**Air-operated pressure regulator for paint**

**Who needs it and why**
- Finishing shops that feed one spray gun from a pump. The pump's pressure is too high and pulses; the gun needs a lower, steady one.
- The operator sets fluid pressure from a panel, by the pressure of a control air line.

**Performance**
- Supply up to 16 bar; control air up to 7 bar.
- Outlet set anywhere from 0.5 to 6 bar, staying within 0.3 bar of the control air.
- 4 L/min of thin fluid with 3 bar between inlet and outlet.
- No leak and no lasting distortion at full pressure.

**Size and handling**
- Hangs in its pipework without a bracket: at most 1.3 kg, 110 mm across and 100 mm high, without hoses.
- Survives a 200 N sideways tug on either hose.

**Environment**
- Abrasive pigments, water- and solvent-based paints, thinners.
- Flushes clean with the line.

**Must fit**
- Inlet: 3/8 NPSM female swivel with 60° nose.
- Outlet: 1/4 NPSM male with 60° inner seat.
- Control air: 1/8 NPT female.
- Our dump valve, a later option: two 10-32 screws 48 mm apart, leaning outward 15°, its port midway between them, 7.5 mm lower and 0.5 mm further out. Provide the mounts; leave the port closed.

**Service**
- The parts that shut off the flow wear. They must come out after undoing the inlet hose and one fitting.

**Volume and cost**
- 2,000 a year.
- Mid-priced trade equipment: cost matters, but not ahead of service life.

**Making**
- We have an ordinary machine shop with lathes, mills and presses. Suppliers offer castings, forgings, pressings, mouldings, rubber goods, springs, heat treatment, grinding, plating and standard hardware.

# The design

**What the brief comes down to**

- Pumps surge, so I design the fluid side for 18 bar and the hose joints for a 250 N tug. The air side sees 7 bar.
- The hard target is 0.3 bar between control air and outlet. Every force on the moving parts other than the two pressures becomes error.
- If the valve creeps while the gun is shut and the air is off, the full 18 bar can stand on the sensing element with nothing behind it.

**Decisions**

1. **A diaphragm compares the pressures.** Air pushes on one side and paint on the other, over equal areas.
   - A piston is the alternative. At 90 mm, about the most that fits in 110 mm, a seal drag of 0.3 N/mm gives 85 N, or 0.13 bar each way. That might pass when new, but the seal wipes a wall wet with paint, and dried paint raises the drag.
   - A diaphragm has no sliding seal.

2. **The diaphragm's size follows from the valve.** It is free between a 49 mm disc and a 67 mm bore, so it works at about 58 mm, or 2,640 mm².
   - The valve closes on a 5.7 mm circle, 25 mm². At 16 bar in and 0.5 bar out, supply pressure holds it shut with 39 N: 0.15 bar of error.
   - A 40 mm working diameter would turn the same 39 N into 0.31 bar and fail alone.
   - With the clamped rim and screws outside it, the body comes to 93.7 mm.

3. **A ball on the upstream side of a hard seat.** An 8 mm ball closes a 5.5 mm bore, pressed by the supply and a light spring. A pin on the diaphragm's stem pushes it open through the seat.
   - Ball and seat are tungsten carbide, because pigment would cut a plastic seat. The seat is alike on both faces, so it can be turned over.
   - The spring has 5 active coils of 0.6 mm wire: 0.87 N/mm × 5 mm = 4.3 N on the shut ball.

4. **Travel has a solid stop each way.** At rest the pin clears the ball by 0.4 mm.
   - Up: the stem rises 1.7 mm until its crown meets the bowl's roof, lifting the ball 1.3 mm. Cross slots in the crown keep the paint flowing.
   - Down: the jam nut lands on a housing step after 1.5 mm, so paint pressure without air cannot drag the diaphragm further.
   - The 3 mm fibre rim gasket can settle by 0.75 mm. Without the downward travel, that would use up the 0.4 mm and hold the valve open.

5. **Two metals for the body.** The housing touches only air, so it is 6061 aluminium: 130 cm³ × 2.7 = 0.35 kg. In stainless it would weigh 1.0 kg and break the mass limit. The bowl carries paint and is 304 stainless.

6. **The diaphragm is layered.** Nitrile on nylon fabric, 2.4 mm thick, flexes and seals. A 0.25 mm PTFE facing keeps paint and thinner off the rubber.

7. **One fitting holds the valve.** The union screws into the bowl and clamps the seat on a nylon gasket. Its hexagon stays 3.5 mm clear of the boss, so the torque goes into the seat: 33 Nm / (0.2 × 19 mm) = about 9 kN. Removing it frees spring, ball and seat with the body still closed. A PTFE O-ring, squeezed from 1.5 to 1.3 mm, keeps paint out of the thread.

8. **The outlet leaves tangentially.** Its bore enters the chamber about 24 mm off centre, so the flow should sweep round when flushing. It rises at 42°, which keeps the fitting inside the body's diameter.

9. **Six 1/4-20 screws hold the bowl.** At 6 Nm each pulls 6 / (0.2 × 6.35 mm) = 4.7 kN. Pressure over the whole screw circle asks only 1.5 kN of each; the rest squeezes the gaskets. At 14 Nm each would pull 11 kN, or 318 MPa on the 34.6 mm² under its head, and the bowl's flange yields at 205. Five screws sit on pads. The one beside the closed dump port sits on the flange, 3.5 mm lower, to leave room for the dump valve.

**Making 2,000 a year**

- **Bowl:** investment cast, then machined and passivated. Turning it from bar would start with 1.7 kg of stainless and still leave the slanted bosses and leaning posts to mill. A wax die pays at this number; a forging die does not. The outlet boss is a heavy lump behind a 4 mm dome, so it needs its own riser.
- **Housing:** turned from bar with all recesses open to one side, drilled, tapped and anodised.
- **Union, swivel nut, connector:** turned from stock hexagon bar, with thread reliefs and lead-in chamfers. The nut's skirt is turned flared, then crimped.
- **Stem and jam nut:** turned, then milled. The stem is 303 stainless; the nut, on the air side, is zinc-plated free-cutting steel.
- **Pin:** 420 stainless, turned, hardened and ground.
- **Backing washer:** moulded acetal with an even 3 mm wall.
- **Diaphragm, facing, fibre gaskets:** cut flat from sheet.
- **Seat gasket and outlet gasket:** plain nylon and acetal rings, parted off.
- **Spring:** coiled from stainless wire.
- **Bought:** screws, ball, carbide seat, O-ring.

**Assembly**

1. Press the pin into the stem. Add stem gasket, facing, diaphragm and backing washer, and tighten the jam nut to 20 to 25 Nm. The nut stops 1.5 mm short of the stem's shoulder, so it can be tightened again.
2. Lay the rim gasket on the housing, then the stem group with its holes in line.
3. Add the bowl. Tighten the screws crosswise to 6 Nm in three rounds, as the diaphragm settles.
4. Drop in seat gasket, seat, ball and spring.
5. Stand the swivel nut on the union, crimp its skirt under the collar, slide on the O-ring and screw the union in.
6. Fit the outlet gasket and connector.
7. Test for leaks, creep and tracking.

**Check against the brief**

| Target | Verdict |
|---|---|
| 110 mm across, 100 mm high | Met: 93.7 and 86.1 mm |
| 1.3 kg | Estimated 1.1 kg; to be weighed |
| 16 bar fluid, 7 bar air, no leak or distortion | To be tested. The bowl's 4 mm dome, taken as a clamped plate at 18 bar, sees 0.75 × 1.8 × (33.5/4)² = 95 MPa against a yield of 205. Beside the low screw's spot face the wall thins to about 2.4 mm; the stress there must still be worked out. Under a screw head the flange sees 4.7 kN / 34.6 mm² = 137 MPa. If slippery plating lowers the friction factor from 0.2 to 0.15, that is 6.3 kN each, or 182 MPa. Soft gaskets pass most of the pressure's 1.5 kN on to the screws: up to 7.8 kN, or 225 MPa, above yield. Unless the plated screws prove less slippery, they need hard washers 10 mm across, which fit the pads and spot faces and bring this down to 185 MPa. Leaks to be tested |
| Outlet 0.5 to 6 bar, within 0.3 bar of the air | To be tested. Worst estimate: 39 N supply + 5 N spring + 18 N diaphragm + 2 N weight of the stem group over 2,640 mm² = 0.24 bar |
| 4 L/min at 3 bar drop | To be tested. Tightest gap, pin to seat, is 14 mm²; all passages in series act like 8 mm²: 0.6 × 8 mm² × 24.5 m/s = 7 L/min |
| 200 N tug | To be tested. At 250 N the connector sees 61 MPa at its thread relief, well below yield; the swivel nut's crimped lip, which holds the inlet hose, is not proven |
| Port threads | Met: 3/8 NPSM female swivel on a 60° nose, 1/4 NPSM male with a 60° seat, 1/8 NPT female |
| Dump valve mounts | Met: two posts tapped 10-32, 48 mm apart and leaning out 15°, and a closed boss midway, 7.5 mm lower and 0.5 mm further out |
| Wear parts out after hose and one fitting | Met: with the union out, the 13 mm seat and 8 mm ball leave through a 16.7 mm bore |
| Paints, thinners, flushing | To be tested |
| Mid-priced, but service life first | Not costed; life to be shown by cycling with pigmented paint |

**Trade-offs and open points**

- There is no vent. To lower the setting, the operator must let some paint out through the gun. Until then the outlet can stand more than 0.3 bar above the air. This stays open: the buyer must be asked whether the limit holds with the gun shut; if so, a relief is needed.
- At 6 Nm and a factor of 0.2 each screw pulls 4.7 kN and keeps 3.2 kN beyond what the pressure asks, against 9.5 kN at 14 Nm. Whether the joint then seals at 18 bar, once the gaskets have settled, needs a test before release.
- The connector stands over one body screw and must come out, with a new gasket, before that screw can be turned.
- Only the six screws locate the bowl and rim gasket.
- The swivel nut's crimped lip must be tested under hose tightening.
- The first castings should be cut or X-rayed through the outlet boss.

design.py (build123d, millimetres) builds the pieces and their assembly, and ends with product, the parts list, where each made piece names the folder of its shop programs. Its other words: bodies: what moves as one, the first standing still; joins: how the copies of a body hold; joints: a tree, each at 0 in the pose drawn; holds_by: the pair that keeps a setting, or hand, or load; flexible: thin and springy; stops: copies that meet at the end of a range; followers: pushed along until they touch; springs: their two ends; order: each copy with the way it comes from, and how far; show: about six seconds of the product at work; set: formed after fitting; slings: cloth or cord fast to two bodies; bends: pressed aside as the other moves; yearly: how many are made in a year; spec: the ratings, loads, sizes and flows of such a product.

FILE: design.py
"""Air-operated fluid pressure regulator, 1:1."""
from collections import namedtuple
from math import radians, sqrt, tan

from build123d import *


INCH = 25.4
TAN30 = tan(radians(30))
Thread = namedtuple("Thread", "d pitch core")  # major diameter, pitch, tap drill
INLET_THREAD = Thread(16.9, INCH / 18, 15.4)  # 3/8 NPSM female, ASME B1.20.1, for the supply hose
OUTLET_THREAD = Thread(13.3, INCH / 18, 11.9)  # 1/4 NPSM male, ASME B1.20.1, for the gun hose
AIR_THREAD = Thread(10, INCH / 27, 8.7)  # 1/8-27 NPT female, taper-tapped 1:16 from 10.3 at the mouth; drawn plain at its mean diameter
SCREW_THREAD = Thread(6.35, INCH / 20, 5.1)  # 1/4-20 UNC
POST_THREAD = Thread(4.8, INCH / 32, 4.0)  # 10-32 UNF, for a dump valve
UNION_THREAD = Thread(19.05, INCH / 20, 17.8)  # 3/4-20 UNEF; the boss has room for 5.5 turns
PORT_THREAD = STEM_THREAD = Thread(11.11, INCH / 20, 9.9)  # 7/16-20 UNF
BREAK = 0.3  # broken edges
CARBIDE_POINT, HSS_POINT = 140, 118  # drill points

# Body and screws, which are tightened crosswise to 6 Nm in three rounds; more would make the flange yield under their heads
BODY_D = 93.7
SCREW_CIRCLE, SCREW_COUNT, SCREW_START, SCREW_HOLE = 81, 6, 30, 6.8
SCREW_R = SCREW_CIRCLE / 2
SCREW_ANGLES = [SCREW_START + i * 360 / SCREW_COUNT for i in range(SCREW_COUNT)]
HEAD_D, HEAD_H, KEY_AF, KEY_DEPTH = 9.5, 6.35, 4.76, 3.5
SCREW_L = INCH

# Housing
HOUSING_H = 23.5
AIR_ANGLE, AIR_Z, AIR_SINK_D = 240, 8, 11
AIR_THREAD_L, AIR_MOUTH_L, AIR_PASSAGE_D = 12, 14, 5  # the tap's tip at gauge depth: 9 of full thread for a fitting's 7
CHAMBER_D, CHAMBER_FLOOR = 67, 21.5  # room for the diaphragm to flex
STEP_D = 53  # the jam nut lands here
WELL_D, WELL_FLOOR = 31, 5
BYPASS_D, BYPASS_R = 3, 30  # takes air to the diaphragm while the jam nut covers the well

# Diaphragm and what is clamped to it
DIAPHRAGM_D = 93.5
RUBBER_SQUEEZE = 0.15  # by the screws and by the jam nut
DIAPHRAGM_SHEET = 2.4  # 3/32 in; drawn as cut, so it reaches into what squeezes it
RIM_GASKET_T = 3  # fibre sets by up to a quarter when clamped; drawn as cut
FACING_T = 0.25  # PTFE between the paint and the rubber
STEM_HOLE = 17.6
STEM_GASKET_D, STEM_GASKET_T = 44, 1
WASHER_T, WASHER_ROUND = 3, 2
GRIP_RINGS, GRIP_R, GRIP_H = (22, 26, 30), 0.8, 0.2  # sealing beads
JAM_AF, JAM_T, HUB_D, HUB_L = 44.5, 5, 26, 8.5  # clamps washer, diaphragm and gasket at 20 to 25 Nm

# Stem and pin, from the underside of the stem's head
DISC_D, DISC_EDGE, CONE_H = 49, 2, 5.5
CROWN_D, CROWN_H, CROWN_SLOT = 18, 6.8, 7  # the slots pass the paint, and take a cross key against the jam nut
SHANK_D, SHANK_L, STEM_RELIEF_D, STEM_RELIEF_W = 17.4, 21.5, 9.4, 2
SHANK_PLAIN = 4.8  # ends halfway through the backing washer, so that the jam nut never meets it
PIN_D, PIN_L, PIN_FOOT_D, PIN_FOOT_L, PIN_TIGHT = 3.5, 8.7, 2.5, 6, 0.02  # hardened and ground
PIN_HOLE_L, PIN_LEAD = 7.5, 0.2
DROP = 1.5  # travel below rest, so that the valve still shuts when the gaskets have settled

# Bowl, from its sealing face
FLANGE_T, CAST_R = 4.5, 0.6
FLEX_R = 1  # the edge that the diaphragm bends over
DOME_FOOT_D, CREASE_D, CREASE_Z, DOME_Z = 79, 73, 10, 13
PAD_D, PAD_Z, PAD_ROOT_W, SPOT_D = 10, 8, 13.5, 10.5
LOW_ANGLE = 90  # the screw behind the closed boss has no pad; it sits on the full flange, not sunk into it
INLET_D, INLET_Z = 25.4, 31
OUTLET_D, OUTLET_AT, OUTLET_RISE = 18.5, (15, -23.5, 23.5), 42
LEAN = 15
POST_D, POST_AT, POST_THREAD_L = 9.5, (24, 27.5, 23), 7
POST_HOLE_L = 9.5
DUMP_D, DUMP_AT = 13, (0, 28, 15.5)
WALL_Z, COVE_R, ROOF_D, ROOF_Z = 4, 2.5, 20, 9.5  # the fluid chamber
THROAT_D, LEDGE_Z, POCKET_D, POCKET_Z = 8, 13, 13.3, 16
SEAL_D, SEAL_Z, UNION_THREAD_Z = 16.7, 20.3, 22.1
LEAD_IN = 20  # degrees, for the O-ring and the spring
PORT_THREAD_L, PORT_L, PASSAGE_D, PASSAGE_L = 14.5, 16.5, 5, 30  # the tap's lead leaves 11.8 of full thread

# Valve
SEAT_D, SEAT_BORE, SEAT_T, SEAT_LAND = 13, 5.5, 3, 0.3
SEAT_GASKET_D, SEAT_GASKET_BORE, SEAT_GASKET_T = 13, 8, 1  # takes the union's 31 to 36 Nm through the seat
BALL_D = 8
SPRING_D, WIRE_D, COILS, SPRING_L, SPRING_FREE = 7, 0.6, 5, 11, 16
ORING_BORE, ORING_CORD = 14, 1.5

# Union, from the face that clamps the seat
UNION_AF, UNION_CORNER_D, UNION_HEX_Z0, UNION_HEX_Z1 = 22.2, 24.4, 17.5, 22.7
UNION_RELIEF_D, UNION_RELIEF_W = 17.2, 2.5
SPIGOT_D, SPIGOT_L = 16.5, 6.5
TOE_D, TOE_L, TOE_LEAD = 14.1, 2, 0.5  # the PTFE ring slides on, with no lip to stretch over; the toe bears on the seat alone
REST_D, NECK_D, COLLAR_D, COLLAR_Z0, COLLAR_Z1 = 16.2, 12.8, 15.2, 27.5, 30  # the nut stands on the rest to be crimped
NOSE_D, NOSE_TIP_D, UNION_L = 14.4, 10.6, 34.5  # 60 degree nose of a 3/8 NPSM swivel
CAGE_D, CAGE_L, GUIDE_D, WAIST_D, FEED_D, FEED_L = 9.5, 9.5, 7.4, 5.5, 8.5, 15

# Swivel nut, from its lip
SWIVEL_H, SKIRT_D, SKIRT_H, SWIVEL_ANGLE = 16, 20.6, 6, 45
SKIRT_BORE, LIP_T, SWIVEL_PLAY = 18, 3, 0.2  # a thin wall between thread and lip, which bends in the crimp
FLARE_D = 22  # the skirt is turned flared; crimping it straight from the side closes the lip under the collar
NECK_W = LIP_T + 2 * SWIVEL_PLAY

# Outlet connector, from the underside of its hexagon
CONNECTOR_AF, CONNECTOR_HEX_H, CONNECTOR_L, MOUTH_D = 15.9, 7, 23, 10  # 60 degree seat of a 1/4 NPSM male
RELIEF_D, RELIEF_W, NIPPLE_CHAMFER = 11, 2.2, 1
NIPPLE_BORE, NIPPLE_BORE_L, TAIL_TIP_D, TAIL_TIP_L = 6.5, 20, 9.4, 2.2  # the plain tip keeps the thread out of the tap's run-out
OUTLET_GASKET_D, OUTLET_GASKET_BORE, OUTLET_GASKET_T = 9.6, 5.8, 2.5
OUTLET_CRUSH = 0.4  # the hexagon lands on its boss after this much more; drawn before tightening
TAIL_L = PORT_L - OUTLET_GASKET_T + OUTLET_CRUSH

# Heights in the assembly
DIAPHRAGM_Z = HOUSING_H + RIM_GASKET_T
FACING_Z = DIAPHRAGM_Z + DIAPHRAGM_SHEET * (1 - RUBBER_SQUEEZE)
BOWL_Z = FACING_Z + FACING_T
STEM_Z = BOWL_Z + STEM_GASKET_T
JAM_Z = DIAPHRAGM_Z - WASHER_T - JAM_T
STEP_Z = JAM_Z - DROP
LIFT = BOWL_Z + ROOF_Z - STEM_Z - CROWN_H
SEAT_Z = BOWL_Z + LEDGE_Z + SEAT_GASKET_T
UNION_Z = SEAT_Z + SEAT_T
BALL_Z = UNION_Z - SEAT_BORE / 2 - SEAT_LAND + BALL_D / sqrt(2)
BALL_LIFT = STEM_Z + CONE_H + PIN_L + LIFT - (BALL_Z - BALL_D / 2)
SPRING_Z = BALL_Z + sqrt((BALL_D / 2) ** 2 - (SPRING_D / 2 - WIRE_D) ** 2)
GUIDE_L = SPRING_Z + SPRING_L - UNION_Z
SWIVEL_Z = UNION_Z + COLLAR_Z0 - SWIVEL_PLAY - LIP_T

# Faces and mouths of holes, z pointing out
AIR_FACE = Plane(Rot(0, 0, AIR_ANGLE) * Pos(BODY_D / 2, 0, AIR_Z) * Rot(0, 90, 0))
BYPASS_AT = Rot(0, 0, AIR_ANGLE) * Pos(BYPASS_R, 0, CHAMBER_FLOOR)
OUTLET_FACE = Plane(Pos(OUTLET_AT) * Rot(0, 90 - OUTLET_RISE, 0))
DUMP_FACE = Plane(Pos(DUMP_AT) * Rot(-LEAN, 0, 90))
POST_FACES = [Plane(Pos(side * POST_AT[0], *POST_AT[1:]) * Rot(-LEAN, 0, 0)) for side in (1, -1)]
SCREW_SEATS = [Rot(0, 0, a) * Pos(SCREW_R, 0, FLANGE_T if a == LOW_ANGLE else PAD_Z) * Rot(0, 0, -a) for a in SCREW_ANGLES]


def across_corners(af):
    return af / sqrt(3) * 2


def drill_point(d, angle=CARBIDE_POINT):
    return d / 2 / tan(radians(angle / 2))


def lead_in(d0, d1):
    return (d0 - d1) / 2 / tan(radians(LEAD_IN))


def drilled(d, depth, top=0, angle=CARBIDE_POINT):
    """The floor of a drilled hole, as (diameter, z) points."""
    return [(d, top - depth), (0, top - depth - drill_point(d, angle))]


def section(points, plane=Plane.XY):
    """Half the section of a turned shape about the plane's z, from (diameter, z) points."""
    return Face(Wire.make_polygon([plane.from_local_coords((d / 2, 0, z)) for d, z in points]))


def circle_at(part, d, z):
    return min(part.edges().filter_by(GeomType.CIRCLE), key=lambda e: abs(2 * e.radius - d) + abs(e.arc_center.Z - z))


def tapped_hole(face, thread, thread_l, rest):
    """A hole sunk into a face: its thread, then the (diameter, z) points below it."""
    with BuildPart() as hole:
        points = [(0, 1), (thread.d, 1), (thread.d, -thread_l), (thread.core, -thread_l), *rest]
        revolve(section(points, face), Axis(face.origin, face.z_dir))
    return hole.part


def slanted_boss(face, d):
    """A round boss under a slanted face, filled straight down to the flange on its overhanging side."""
    reach = (face.origin.Z - FLANGE_T) / face.z_dir.Z
    top, drop = face.origin, Vector(0, 0, FLANGE_T - face.origin.Z)
    disc = Face(Wire.make_circle(d / 2, face))
    upper, lower = (disc.split(Plane(top, z_dir=face.x_dir), keep) for keep in (Keep.BOTTOM, Keep.TOP))
    web = Face(Wire.make_polygon([p - face.y_dir * d / 2 for p in (top, top + drop, top - face.z_dir * reach)]))
    with BuildPart() as boss:
        extrude(upper, reach, dir=-face.z_dir)
        extrude(web, d, dir=face.y_dir)
        extrude(lower, drop.length, dir=drop)
        split(bisect_by=Plane.XY.offset(FLANGE_T))
    return boss.part


def ring(d, bore, t):
    with BuildPart() as part:
        with BuildSketch():
            Circle(d / 2)
            Circle(bore / 2, mode=Mode.SUBTRACT)
        extrude(amount=t)
    return part.part


def bolted_ring(d, bore, t):
    with BuildPart() as part:
        add(ring(d, bore, t))
        with PolarLocations(SCREW_R, SCREW_COUNT, SCREW_START):
            Hole(SCREW_HOLE / 2)
    return part.part


HOUSING_RECESS = [(CHAMBER_D + 2 * BREAK, HOUSING_H), (CHAMBER_D, HOUSING_H - BREAK), (CHAMBER_D, CHAMBER_FLOOR),
                  (STEP_D, CHAMBER_FLOOR), (STEP_D, STEP_Z), (WELL_D, STEP_Z), (WELL_D, WELL_FLOOR), (0, WELL_FLOOR)]


def make_housing():
    with BuildPart() as housing:
        revolve(section([(0, 0), (BODY_D - 2 * BREAK, 0), (BODY_D, BREAK), (BODY_D, HOUSING_H), *HOUSING_RECESS]), Axis.Z)
        with PolarLocations(SCREW_R, SCREW_COUNT, SCREW_START):
            Hole(SCREW_THREAD.d / 2)
        passage = [(AIR_THREAD.core, -AIR_MOUTH_L),
                   (AIR_PASSAGE_D, -AIR_MOUTH_L - drill_point(AIR_THREAD.core - AIR_PASSAGE_D)),
                   (AIR_PASSAGE_D, -BODY_D / 2), (0, -BODY_D / 2)]
        add(tapped_hole(AIR_FACE, AIR_THREAD, AIR_THREAD_L, passage), mode=Mode.SUBTRACT)
        with Locations(AIR_FACE):
            CounterSinkHole(AIR_THREAD.core / 2, AIR_SINK_D / 2, AIR_THREAD_L, 90)
        with Locations(BYPASS_AT):
            Hole(BYPASS_D / 2, CHAMBER_FLOOR - AIR_Z)
    return housing.part


def make_rim_gasket():
    return bolted_ring(BODY_D, CHAMBER_D, RIM_GASKET_T)


def make_diaphragm():
    return bolted_ring(DIAPHRAGM_D, STEM_HOLE, DIAPHRAGM_SHEET)


def make_diaphragm_facing():
    return bolted_ring(DIAPHRAGM_D, STEM_HOLE, FACING_T)


def bowl_casting():
    """The bowl before its holes and seats are cut."""
    with BuildPart() as pads:
        with BuildSketch(Plane.XY.offset(FLANGE_T)):
            with Locations([Rot(0, 0, a) * Pos(SCREW_R, 0) for a in SCREW_ANGLES if a != LOW_ANGLE]):
                Circle(PAD_D / 2)
                root = CREASE_D / 2 - SCREW_R - 1
                Polygon((0, PAD_D / 2), (root, PAD_ROOT_W / 2), (root, -PAD_ROOT_W / 2), (0, -PAD_D / 2), align=None)
        extrude(amount=CREASE_Z - FLANGE_T)
        revolve(section([(0, 0), (BODY_D, 0), (BODY_D, PAD_Z), (DOME_FOOT_D, PAD_Z), (CREASE_D, CREASE_Z), (0, CREASE_Z)]),
                Axis.Z, mode=Mode.INTERSECT)
    with BuildPart() as bowl:
        revolve(section([(0, 0), (BODY_D, 0), (BODY_D, FLANGE_T), (DOME_FOOT_D, FLANGE_T), (CREASE_D, CREASE_Z),
                         (INLET_D, DOME_Z), (INLET_D, INLET_Z), (0, INLET_Z)]), Axis.Z)
        fillet([circle_at(bowl, d, z) for d, z in ((BODY_D, FLANGE_T), (DOME_FOOT_D, FLANGE_T), (INLET_D, DOME_Z))], CAST_R)
        add(slanted_boss(DUMP_FACE, DUMP_D))
        fillet(bowl.edges(Select.NEW) + bowl.faces().filter_by(DUMP_FACE).edges(), CAST_R)
        add(slanted_boss(OUTLET_FACE, OUTLET_D))
        add(pads.part)
        with BuildSketch(*POST_FACES):
            Circle(POST_D / 2)
        extrude(amount=FLANGE_T - POST_AT[2])
        revolve(section([(0, 0), (CHAMBER_D, 0), (CHAMBER_D, WALL_Z), (ROOF_D, ROOF_Z), (0, ROOF_Z)]), Axis.Z, mode=Mode.SUBTRACT)
        fillet(circle_at(bowl, CHAMBER_D, WALL_Z), COVE_R)
    return bowl.part


INLET_BORE = [(UNION_THREAD.core, SEAL_Z + lead_in(UNION_THREAD.core, SEAL_D)), (SEAL_D, SEAL_Z),
              (SEAL_D, POCKET_Z + (SEAL_D - POCKET_D) / 2), (POCKET_D, POCKET_Z), (POCKET_D, LEDGE_Z), (THROAT_D, LEDGE_Z)]


def make_bowl():
    with BuildPart() as bowl:
        add(bowl_casting())
        fillet(circle_at(bowl, CHAMBER_D, 0), FLEX_R)
        chamfer(circle_at(bowl, INLET_D, INLET_Z), BREAK)
        add(tapped_hole(Plane.XY.offset(INLET_Z), UNION_THREAD, INLET_Z - UNION_THREAD_Z,
                        [(d, z - INLET_Z) for d, z in [*INLET_BORE, (THROAT_D, 0), (0, 0)]]), mode=Mode.SUBTRACT)
        add(tapped_hole(OUTLET_FACE, PORT_THREAD, PORT_THREAD_L,
                        [(PORT_THREAD.core, -PORT_L), (PASSAGE_D, -PORT_L), *drilled(PASSAGE_D, PASSAGE_L)]), mode=Mode.SUBTRACT)
        for face in POST_FACES:
            add(tapped_hole(face, POST_THREAD, POST_THREAD_L, drilled(POST_THREAD.core, POST_HOLE_L, angle=HSS_POINT)), mode=Mode.SUBTRACT)
        with Locations(SCREW_SEATS):
            Cylinder(SPOT_D / 2, CREASE_Z, align=(Align.CENTER, Align.CENTER, Align.MIN), mode=Mode.SUBTRACT)
            Hole(SCREW_HOLE / 2, PAD_Z)
    return bowl.part


STEM_SHANK = [(STEM_THREAD.d - 2 * STEM_THREAD.pitch, -SHANK_L), (STEM_THREAD.d, STEM_THREAD.pitch - SHANK_L),
              (STEM_THREAD.d, -SHANK_PLAIN - STEM_RELIEF_W), (STEM_RELIEF_D, -SHANK_PLAIN - STEM_RELIEF_W),
              (STEM_RELIEF_D, -SHANK_PLAIN), (SHANK_D, -SHANK_PLAIN), (SHANK_D, 0)]


def make_stem():
    with BuildPart() as stem:
        revolve(section([(0, -SHANK_L), *STEM_SHANK, (DISC_D, 0), (DISC_D, DISC_EDGE), (CROWN_D, CONE_H), (CROWN_D, CROWN_H),
                         (0, CROWN_H)]), Axis.Z)
        fillet(circle_at(stem, DISC_D, 0), DISC_EDGE / 2)
        with BuildSketch(Plane.XY.offset(CONE_H)):
            Rectangle(DISC_D, CROWN_SLOT)
            Rectangle(CROWN_SLOT, DISC_D)
        extrude(amount=CROWN_H, mode=Mode.SUBTRACT)
        revolve(section([(0, CONE_H), (PIN_FOOT_D + 2 * PIN_LEAD, CONE_H), (PIN_FOOT_D, CONE_H - PIN_LEAD),
                         *drilled(PIN_FOOT_D, PIN_HOLE_L, CONE_H)]), Axis.Z, mode=Mode.SUBTRACT)
    return stem.part


PIN_PROFILE = [(PIN_FOOT_D - BREAK, -PIN_FOOT_L), (PIN_FOOT_D + PIN_TIGHT, 2 * BREAK - PIN_FOOT_L), (PIN_FOOT_D + PIN_TIGHT, 0),
               (PIN_D, 0), (PIN_D, PIN_L - BREAK), (PIN_D - 2 * BREAK, PIN_L)]


def make_pin():
    with BuildPart() as pin:
        revolve(section([(0, -PIN_FOOT_L), *PIN_PROFILE, (0, PIN_L)]), Axis.Z)
    return pin.part


def make_stem_gasket():
    return ring(STEM_GASKET_D, STEM_HOLE, STEM_GASKET_T)


def make_backing_washer():
    with BuildPart() as washer:
        add(ring(DISC_D, STEM_HOLE, WASHER_T))
        fillet(circle_at(washer, DISC_D, WASHER_T), WASHER_ROUND)
        with Locations((0, 0, WASHER_T + GRIP_H - GRIP_R)):
            for d in GRIP_RINGS:
                Torus(d / 2, GRIP_R)
    return washer.part


def make_jam_nut():
    with BuildPart() as nut:
        with BuildSketch():
            RegularPolygon(JAM_AF / 2, 6, major_radius=False)
            Circle(DISC_D / 2, mode=Mode.INTERSECT)
        extrude(amount=JAM_T)
        with BuildSketch():
            Circle(HUB_D / 2)
        extrude(amount=-HUB_L)
        Hole(STEM_THREAD.d / 2)
    return nut.part


def make_seat_gasket():
    return ring(SEAT_GASKET_D, SEAT_GASKET_BORE, SEAT_GASKET_T)


def make_seat():
    """Alike on both faces, so that it can be turned over when one edge is worn."""
    with BuildPart() as seat:
        add(ring(SEAT_D, SEAT_BORE, SEAT_T))
        chamfer(seat.edges().filter_by(GeomType.CIRCLE), SEAT_LAND)
    return seat.part


UNION_FOOT = [(TOE_D - TOE_LEAD, 0), (TOE_D, TOE_LEAD), (TOE_D, TOE_L), (SPIGOT_D, TOE_L), (SPIGOT_D, SPIGOT_L),
              (UNION_THREAD.d, SPIGOT_L + (UNION_THREAD.d - SPIGOT_D) / 2 * TAN30), (UNION_THREAD.d, UNION_HEX_Z0), (UNION_CORNER_D, UNION_HEX_Z0)]
UNION_NOSE = [(UNION_CORNER_D, UNION_HEX_Z1), (REST_D, UNION_HEX_Z1), (REST_D, COLLAR_Z0 - NECK_W), (COLLAR_D, COLLAR_Z0 - NECK_W),
              (COLLAR_D, COLLAR_Z1), (NOSE_D, COLLAR_Z1), (NOSE_D, UNION_L - (NOSE_D - NOSE_TIP_D) / 2 / TAN30), (NOSE_TIP_D, UNION_L)]
UNION_CAGE = [(CAGE_D, 0), (CAGE_D, CAGE_L), (GUIDE_D, CAGE_L + lead_in(CAGE_D, GUIDE_D))]
UNION_BORE = [(FEED_D, UNION_L), (FEED_D, UNION_L - FEED_L), (WAIST_D, UNION_L - FEED_L - drill_point(FEED_D - WAIST_D)), (WAIST_D, GUIDE_L),
              (GUIDE_D, GUIDE_L), *UNION_CAGE[::-1]]
UNION_GROOVES = [(UNION_RELIEF_D, UNION_HEX_Z0 - UNION_RELIEF_W, UNION_RELIEF_W),
                 (NECK_D, COLLAR_Z0 - NECK_W, NECK_W)]  # root diameter, z, width


def turned_hexagon(af, points, grooves=()):
    """A piece turned from hexagon bar."""
    with BuildPart() as part:
        with BuildSketch():
            RegularPolygon(af / 2, 6, major_radius=False)
        extrude(amount=max(abs(z) for _, z in points), both=True)
        revolve(section(points), Axis.Z, mode=Mode.INTERSECT)
        for d, z, w in grooves:
            with Locations((0, 0, z)):
                add(ring(af, d, w), mode=Mode.SUBTRACT)
    return part.part


def make_union():
    return turned_hexagon(UNION_AF, [*UNION_FOOT, *UNION_NOSE, *UNION_BORE], UNION_GROOVES)

def hexagon_rim(af, z0, z1):
    """The 30 degree chamfers at both ends of a hexagon, as (diameter, z) points."""
    start, end = af - BREAK, across_corners(af) + BREAK
    depth = (end - start) / 2 * TAN30
    return [(start, z0), (end, z0 + depth), (end, z1 - depth), (start, z1)]


SWIVEL_CORNER_D = across_corners(UNION_AF) + BREAK

SWIVEL_RIM = [(SKIRT_D, SKIRT_H), (SWIVEL_CORNER_D, SKIRT_H + (SWIVEL_CORNER_D - SKIRT_D) / 2),
              (SWIVEL_CORNER_D, SWIVEL_H - (SWIVEL_CORNER_D - UNION_AF + BREAK) / 2), (UNION_AF - BREAK, SWIVEL_H)]  # 45 degree chamfers


def swivel_nut(end_d):
    """The swivel nut with the end of its skirt at this diameter; the lip keeps its volume as it closes."""
    wall_d, lip_d = (sqrt(d**2 + end_d**2 - FLARE_D**2) for d in (SKIRT_BORE, INLET_THREAD.core))
    bore = [(INLET_THREAD.d, SWIVEL_H), (INLET_THREAD.d, SKIRT_H), (SKIRT_BORE, SKIRT_H), (wall_d, LIP_T), (lip_d, LIP_T), (lip_d, 0)]
    return turned_hexagon(UNION_AF, [(end_d, 0), (end_d, LIP_T), *SWIVEL_RIM, *bore])


def make_swivel_nut():
    return swivel_nut(SKIRT_D)


CONNECTOR_TAIL = [(TAIL_TIP_D, -TAIL_L), (TAIL_TIP_D, TAIL_TIP_L - TAIL_L),
                  (PORT_THREAD.d, TAIL_TIP_L - TAIL_L + (PORT_THREAD.d - TAIL_TIP_D) / 2), (PORT_THREAD.d, 0)]
CONNECTOR_NIPPLE = [(OUTLET_THREAD.d, CONNECTOR_HEX_H), (OUTLET_THREAD.d, CONNECTOR_L - NIPPLE_CHAMFER),
                    (OUTLET_THREAD.d - 2 * NIPPLE_CHAMFER, CONNECTOR_L)]
CONNECTOR_SEAT = [(MOUTH_D, CONNECTOR_L), (NIPPLE_BORE, CONNECTOR_L - (MOUTH_D - NIPPLE_BORE) / 2 / TAN30)]
CONNECTOR_GROOVES = [(TAIL_TIP_D, -RELIEF_W, RELIEF_W), (RELIEF_D, CONNECTOR_HEX_H, RELIEF_W)]


def make_connector():
    outside = [*CONNECTOR_TAIL, *hexagon_rim(CONNECTOR_AF, 0, CONNECTOR_HEX_H), *CONNECTOR_NIPPLE]
    floor = CONNECTOR_L - NIPPLE_BORE_L
    bore = [(NIPPLE_BORE, floor), (PASSAGE_D, floor - drill_point(NIPPLE_BORE - PASSAGE_D)), (PASSAGE_D, -TAIL_L)]
    return turned_hexagon(CONNECTOR_AF, [*outside, *CONNECTOR_SEAT, *bore], CONNECTOR_GROOVES)


def make_outlet_gasket():
    return ring(OUTLET_GASKET_D, OUTLET_GASKET_BORE, OUTLET_GASKET_T)


def make_spring():
    return ring(SPRING_D, SPRING_D - 2 * WIRE_D, SPRING_L)


def make_ball():
    with BuildPart() as ball:
        Sphere(BALL_D / 2)
    return ball.part


def make_o_ring():
    with BuildPart() as o_ring:
        Torus((ORING_BORE + ORING_CORD) / 2, ORING_CORD / 2)
    return o_ring.part


def make_screw():
    d, edge = SCREW_THREAD.d, SCREW_THREAD.d / 10
    with BuildPart() as screw:
        revolve(section([(0, -SCREW_L), (d - 2 * edge, -SCREW_L), (d, edge - SCREW_L), (d, 0), (HEAD_D, 0),
                         (HEAD_D, HEAD_H - edge), (HEAD_D - 2 * edge, HEAD_H), (0, HEAD_H)]), Axis.Z)
        with BuildSketch(Plane.XY.offset(HEAD_H)):
            RegularPolygon(KEY_AF / 2, 6, major_radius=False)
        extrude(amount=-KEY_DEPTH, mode=Mode.SUBTRACT)
    return screw.part


ON_BOWL = Pos(0, 0, BOWL_Z)
OUTLET = ON_BOWL * OUTLET_FACE.location

if __name__ == "__main__":
    screw = make_screw()
    assembly = Compound(children=[
        Location() * make_housing(),  # Housing-1
        Pos(0, 0, HOUSING_H) * make_rim_gasket(),  # Rim gasket-1
        Pos(0, 0, FACING_Z - DIAPHRAGM_SHEET) * make_diaphragm(),  # Diaphragm-1
        Pos(0, 0, FACING_Z) * make_diaphragm_facing(),  # Diaphragm facing-1
        ON_BOWL * make_bowl(),  # Bowl-1
        *[ON_BOWL * seat * screw for seat in SCREW_SEATS],  # Screw
        Pos(0, 0, STEM_Z) * make_stem(),  # Stem-1
        Pos(0, 0, STEM_Z + CONE_H) * make_pin(),  # Pin-1
        Pos(0, 0, BOWL_Z) * make_stem_gasket(),  # Stem gasket-1
        Pos(0, 0, JAM_Z + JAM_T) * make_backing_washer(),  # Backing washer-1
        Pos(0, 0, JAM_Z) * make_jam_nut(),  # Jam nut-1
        Pos(0, 0, BOWL_Z + LEDGE_Z) * make_seat_gasket(),  # Seat gasket-1
        Pos(0, 0, SEAT_Z) * make_seat(),  # Seat-1
        Pos(0, 0, BALL_Z) * make_ball(),  # Ball-1
        Pos(0, 0, SPRING_Z) * make_spring(),  # Spring-1
        Pos(0, 0, UNION_Z) * make_union(),  # Union-1
        Pos(0, 0, UNION_Z + TOE_L - ORING_CORD / 2) * make_o_ring(),  # O-ring-1
        Pos(0, 0, SWIVEL_Z) * Rot(0, 0, SWIVEL_ANGLE) * make_swivel_nut(),  # Swivel nut-1
        OUTLET * Pos(0, 0, -PORT_L) * make_outlet_gasket(),  # Outlet gasket-1
        OUTLET * Pos(0, 0, OUTLET_CRUSH) * make_connector(),  # Connector-1
    ])


def thread(kind, male, z0, z1, place=Location()):
    ends = [list((place * Pos(0, 0, z)).position) for z in (z0, z1)]
    return {"male": male, "d": kind.d, "pitch": kind.pitch, "from": ends[0], "to": ends[1]}


def put(*copies, way=(0, 0, 1), travel=40):
    return {"put": list(copies), "from": list(way), "travel": travel}


UP, DOWN, STAINLESS = [0, 0, 1], [0, 0, -1], "stainless steel"
INLET_POINT = [0, 0, UNION_Z + UNION_L - 5]
OUTLET_POINT = list((OUTLET * Pos(0, 0, CONNECTOR_L - 7)).position)

product = {
    "name": "Air-operated fluid pressure regulator",
    "yearly": 2000,
    "pieces": {
        "Housing": {"folder": "housing", "material": "aluminium 6061-T6", "finish": "aluminium",
                    "threads": [thread(SCREW_THREAD, False, HOUSING_H, 0, Rot(0, 0, a) * Pos(SCREW_R, 0)) for a in SCREW_ANGLES]
                    + [thread(AIR_THREAD, False, 0, -AIR_THREAD_L, AIR_FACE.location)]},
        "Rim gasket": {"folder": "rim_gasket", "material": "card", "finish": "#a98f6b plastic"},  # cellulose fibre jointing
        "Diaphragm": {"folder": "diaphragm", "material": "rubber NBR", "finish": "black rubber"},  # on nylon fabric, which keeps it from flowing out of its clamps
        "Diaphragm facing": {"folder": "diaphragm_facing", "material": "PTFE", "finish": "white plastic", "flexible": True},
        "Bowl": {"folder": "bowl", "material": "stainless steel 304", "finish": STAINLESS,
                 "threads": [thread(UNION_THREAD, False, INLET_Z, UNION_THREAD_Z), thread(PORT_THREAD, False, 0, -PORT_THREAD_L, OUTLET_FACE.location),
                             *[thread(POST_THREAD, False, 0, -POST_THREAD_L, face.location) for face in POST_FACES]]},
        "Screw": {"bought": "socket head cap screw 1/4-20 x 1 in, ASTM A574, zinc plated", "material": "alloy steel 42CrMo4", "finish": "zinc steel",
                  "threads": [thread(SCREW_THREAD, True, 0, -SCREW_L)]},
        "Stem": {"folder": "stem", "material": "stainless steel 303", "finish": STAINLESS,
                 "threads": [thread(STEM_THREAD, True, -SHANK_L, -SHANK_PLAIN - STEM_RELIEF_W)]},
        "Pin": {"folder": "pin", "material": "stainless steel 420", "finish": STAINLESS},
        "Stem gasket": {"folder": "stem_gasket", "material": "card", "finish": "#a98f6b plastic"},  # cellulose fibre jointing
        "Backing washer": {"folder": "backing_washer", "material": "acetal (POM)", "finish": "white plastic"},
        "Jam nut": {"folder": "jam_nut", "material": "free-cutting steel 11SMnPb30", "finish": "zinc steel",
                    "threads": [thread(STEM_THREAD, False, JAM_T, -HUB_L)]},
        "Seat gasket": {"folder": "seat_gasket", "material": "PA6", "finish": "white plastic"},
        "Seat": {"bought": "carbide ball seat 13 x 5.5 x 3, reversible, lapped to the 8 mm ball", "material": "tungsten carbide", "finish": "steel", "grams": 4.7},
        "Ball": {"bought": "BALL 8", "material": "tungsten carbide"},
        "Spring": {"folder": "spring", "material": "stainless steel 304", "finish": STAINLESS},
        "Union": {"folder": "union", "material": "stainless steel 303", "finish": STAINLESS,
                  "threads": [thread(UNION_THREAD, True, SPIGOT_L, UNION_HEX_Z0 - UNION_RELIEF_W)]},
        "O-ring": {"bought": "ORING 14x1.5", "material": "PTFE", "finish": "white plastic"},
        "Swivel nut": {"folder": "swivel_nut", "material": "stainless steel 304", "finish": STAINLESS, "set": True,
                       "threads": [thread(INLET_THREAD, False, SWIVEL_H, SKIRT_H)]},
        "Outlet gasket": {"folder": "outlet_gasket", "material": "acetal (POM)", "finish": "white plastic"},
        "Connector": {"folder": "connector", "material": "stainless steel 303", "finish": STAINLESS,
                      "threads": [thread(PORT_THREAD, True, TAIL_TIP_L - TAIL_L, -RELIEF_W),
                                  thread(OUTLET_THREAD, True, CONNECTOR_L, CONNECTOR_HEX_H + RELIEF_W)]},
    },
    "bodies": {"frame": ["Housing-1"], "stem": ["Stem-1", "Pin-1", "Stem gasket-1", "Backing washer-1", "Jam nut-1"],
               "ball": ["Ball-1"], "swivel": ["Swivel nut-1"]},
    "joins": [["Pin-1", "Stem-1", "press"]],  # home against its shoulder
    "joints": [
        # The stem has no guide: the diaphragm carries it, and air below balances paint above; as a slide
        {"name": "stem", "type": "slide", "on": "frame", "moves": "stem", "at": [0, 0, STEM_Z], "axis": UP, "range": [-DROP, LIFT], "holds_by": "load"},
        # The ball lies loose in its cage and centres itself on the seat; as a slide
        {"name": "ball", "type": "slide", "on": "frame", "moves": "ball", "at": [0, 0, BALL_Z], "axis": UP, "range": [0, BALL_LIFT]},
        # The nut turns, on anti-seize paste, only while the hose is fitted; the hose's cone then locks it
        {"name": "swivel", "type": "hinge", "on": "frame", "moves": "swivel", "at": [0, 0, SWIVEL_Z], "axis": UP},
    ],
    "stops": [{"joint": "stem", "at": LIFT, "between": ["Stem-1", "Bowl-1"]},
              {"joint": "stem", "at": -DROP, "between": ["Jam nut-1", "Housing-1"]},
              {"joint": "ball", "at": 0, "between": ["Ball-1", "Seat-1"]}],
    "followers": [{"joint": "ball", "between": ["Ball-1", "Pin-1"], "toward": -1}],
    "slings": [["Diaphragm-1", "frame", "stem"]],  # a disc that is clamped to both and flexes between them
    "bends": [["Diaphragm facing-1", "Stem gasket-1"]],  # clamped like the diaphragm, and flexes with it
    "springs": [{"copy": "Spring-1", "from": ["ball", [0, 0, SPRING_Z]], "to": ["frame", [0, 0, SPRING_Z + SPRING_L]]}],
    "order": [
        {"group": "diaphragm", "steps": [{"put": ["Stem-1"]}, put("Pin-1"),
                                         *[put(c, way=DOWN) for c in ("Stem gasket-1", "Diaphragm facing-1", "Diaphragm-1", "Backing washer-1", "Jam nut-1")]]},
        {"group": "inlet", "steps": [{"put": ["Union-1"]}, put("Swivel nut-1"), put("O-ring-1", way=DOWN)]},
        {"put": ["Housing-1"]}, put("Rim gasket-1"), put("@diaphragm"), put("Bowl-1"),
        put(*[f"Screw-{i + 1}" for i in range(SCREW_COUNT)]),
        put("Seat gasket-1"), put("Seat-1"), put("Ball-1"), put("Spring-1"), put("@inlet"),
        put("Outlet gasket-1", way=OUTLET_FACE.z_dir), put("Connector-1", way=OUTLET_FACE.z_dir),
    ],
    "show": [{"move": {"swivel": 360}, "seconds": 2}, {"move": {"stem": LIFT}, "seconds": 1.5},
             {"move": {"stem": LIFT / 3}, "seconds": 1}, {"move": {"stem": -DROP}, "seconds": 1}, {"move": {"stem": 0}, "seconds": 0.5}],
    "spec": {
        "size": [BODY_D, BODY_D, SWIVEL_Z + SWIVEL_H],
        "mates": [["Housing-1", "NPT 1/8"], ["Swivel nut-1", "NPSM 3/8"], ["Connector-1", "NPSM 1/4"]],
        "work": [{"drive": "stem", "by": "fluid", "out": "ball", "travel": BALL_LIFT, "newtons": 50}],
        "loads": [{"in": "Union-1", "bar": 18}, {"in": "Bowl-1", "bar": 18}, {"in": "Housing-1", "bar": 7},
                  {"on": "Connector-1", "newtons": 250, "way": [0, -1, 0], "at": OUTLET_POINT},  # a tug on each hose
                  {"on": "Union-1", "newtons": 250, "way": [1, 0, 0], "at": INLET_POINT}],
        "flows": [{"of": "paint", "bar": 18, "in": INLET_POINT, "out": OUTLET_POINT, "open": {"stem": LIFT}, "shut": {"stem": 0}, "bore": 3.2}],
    },
}
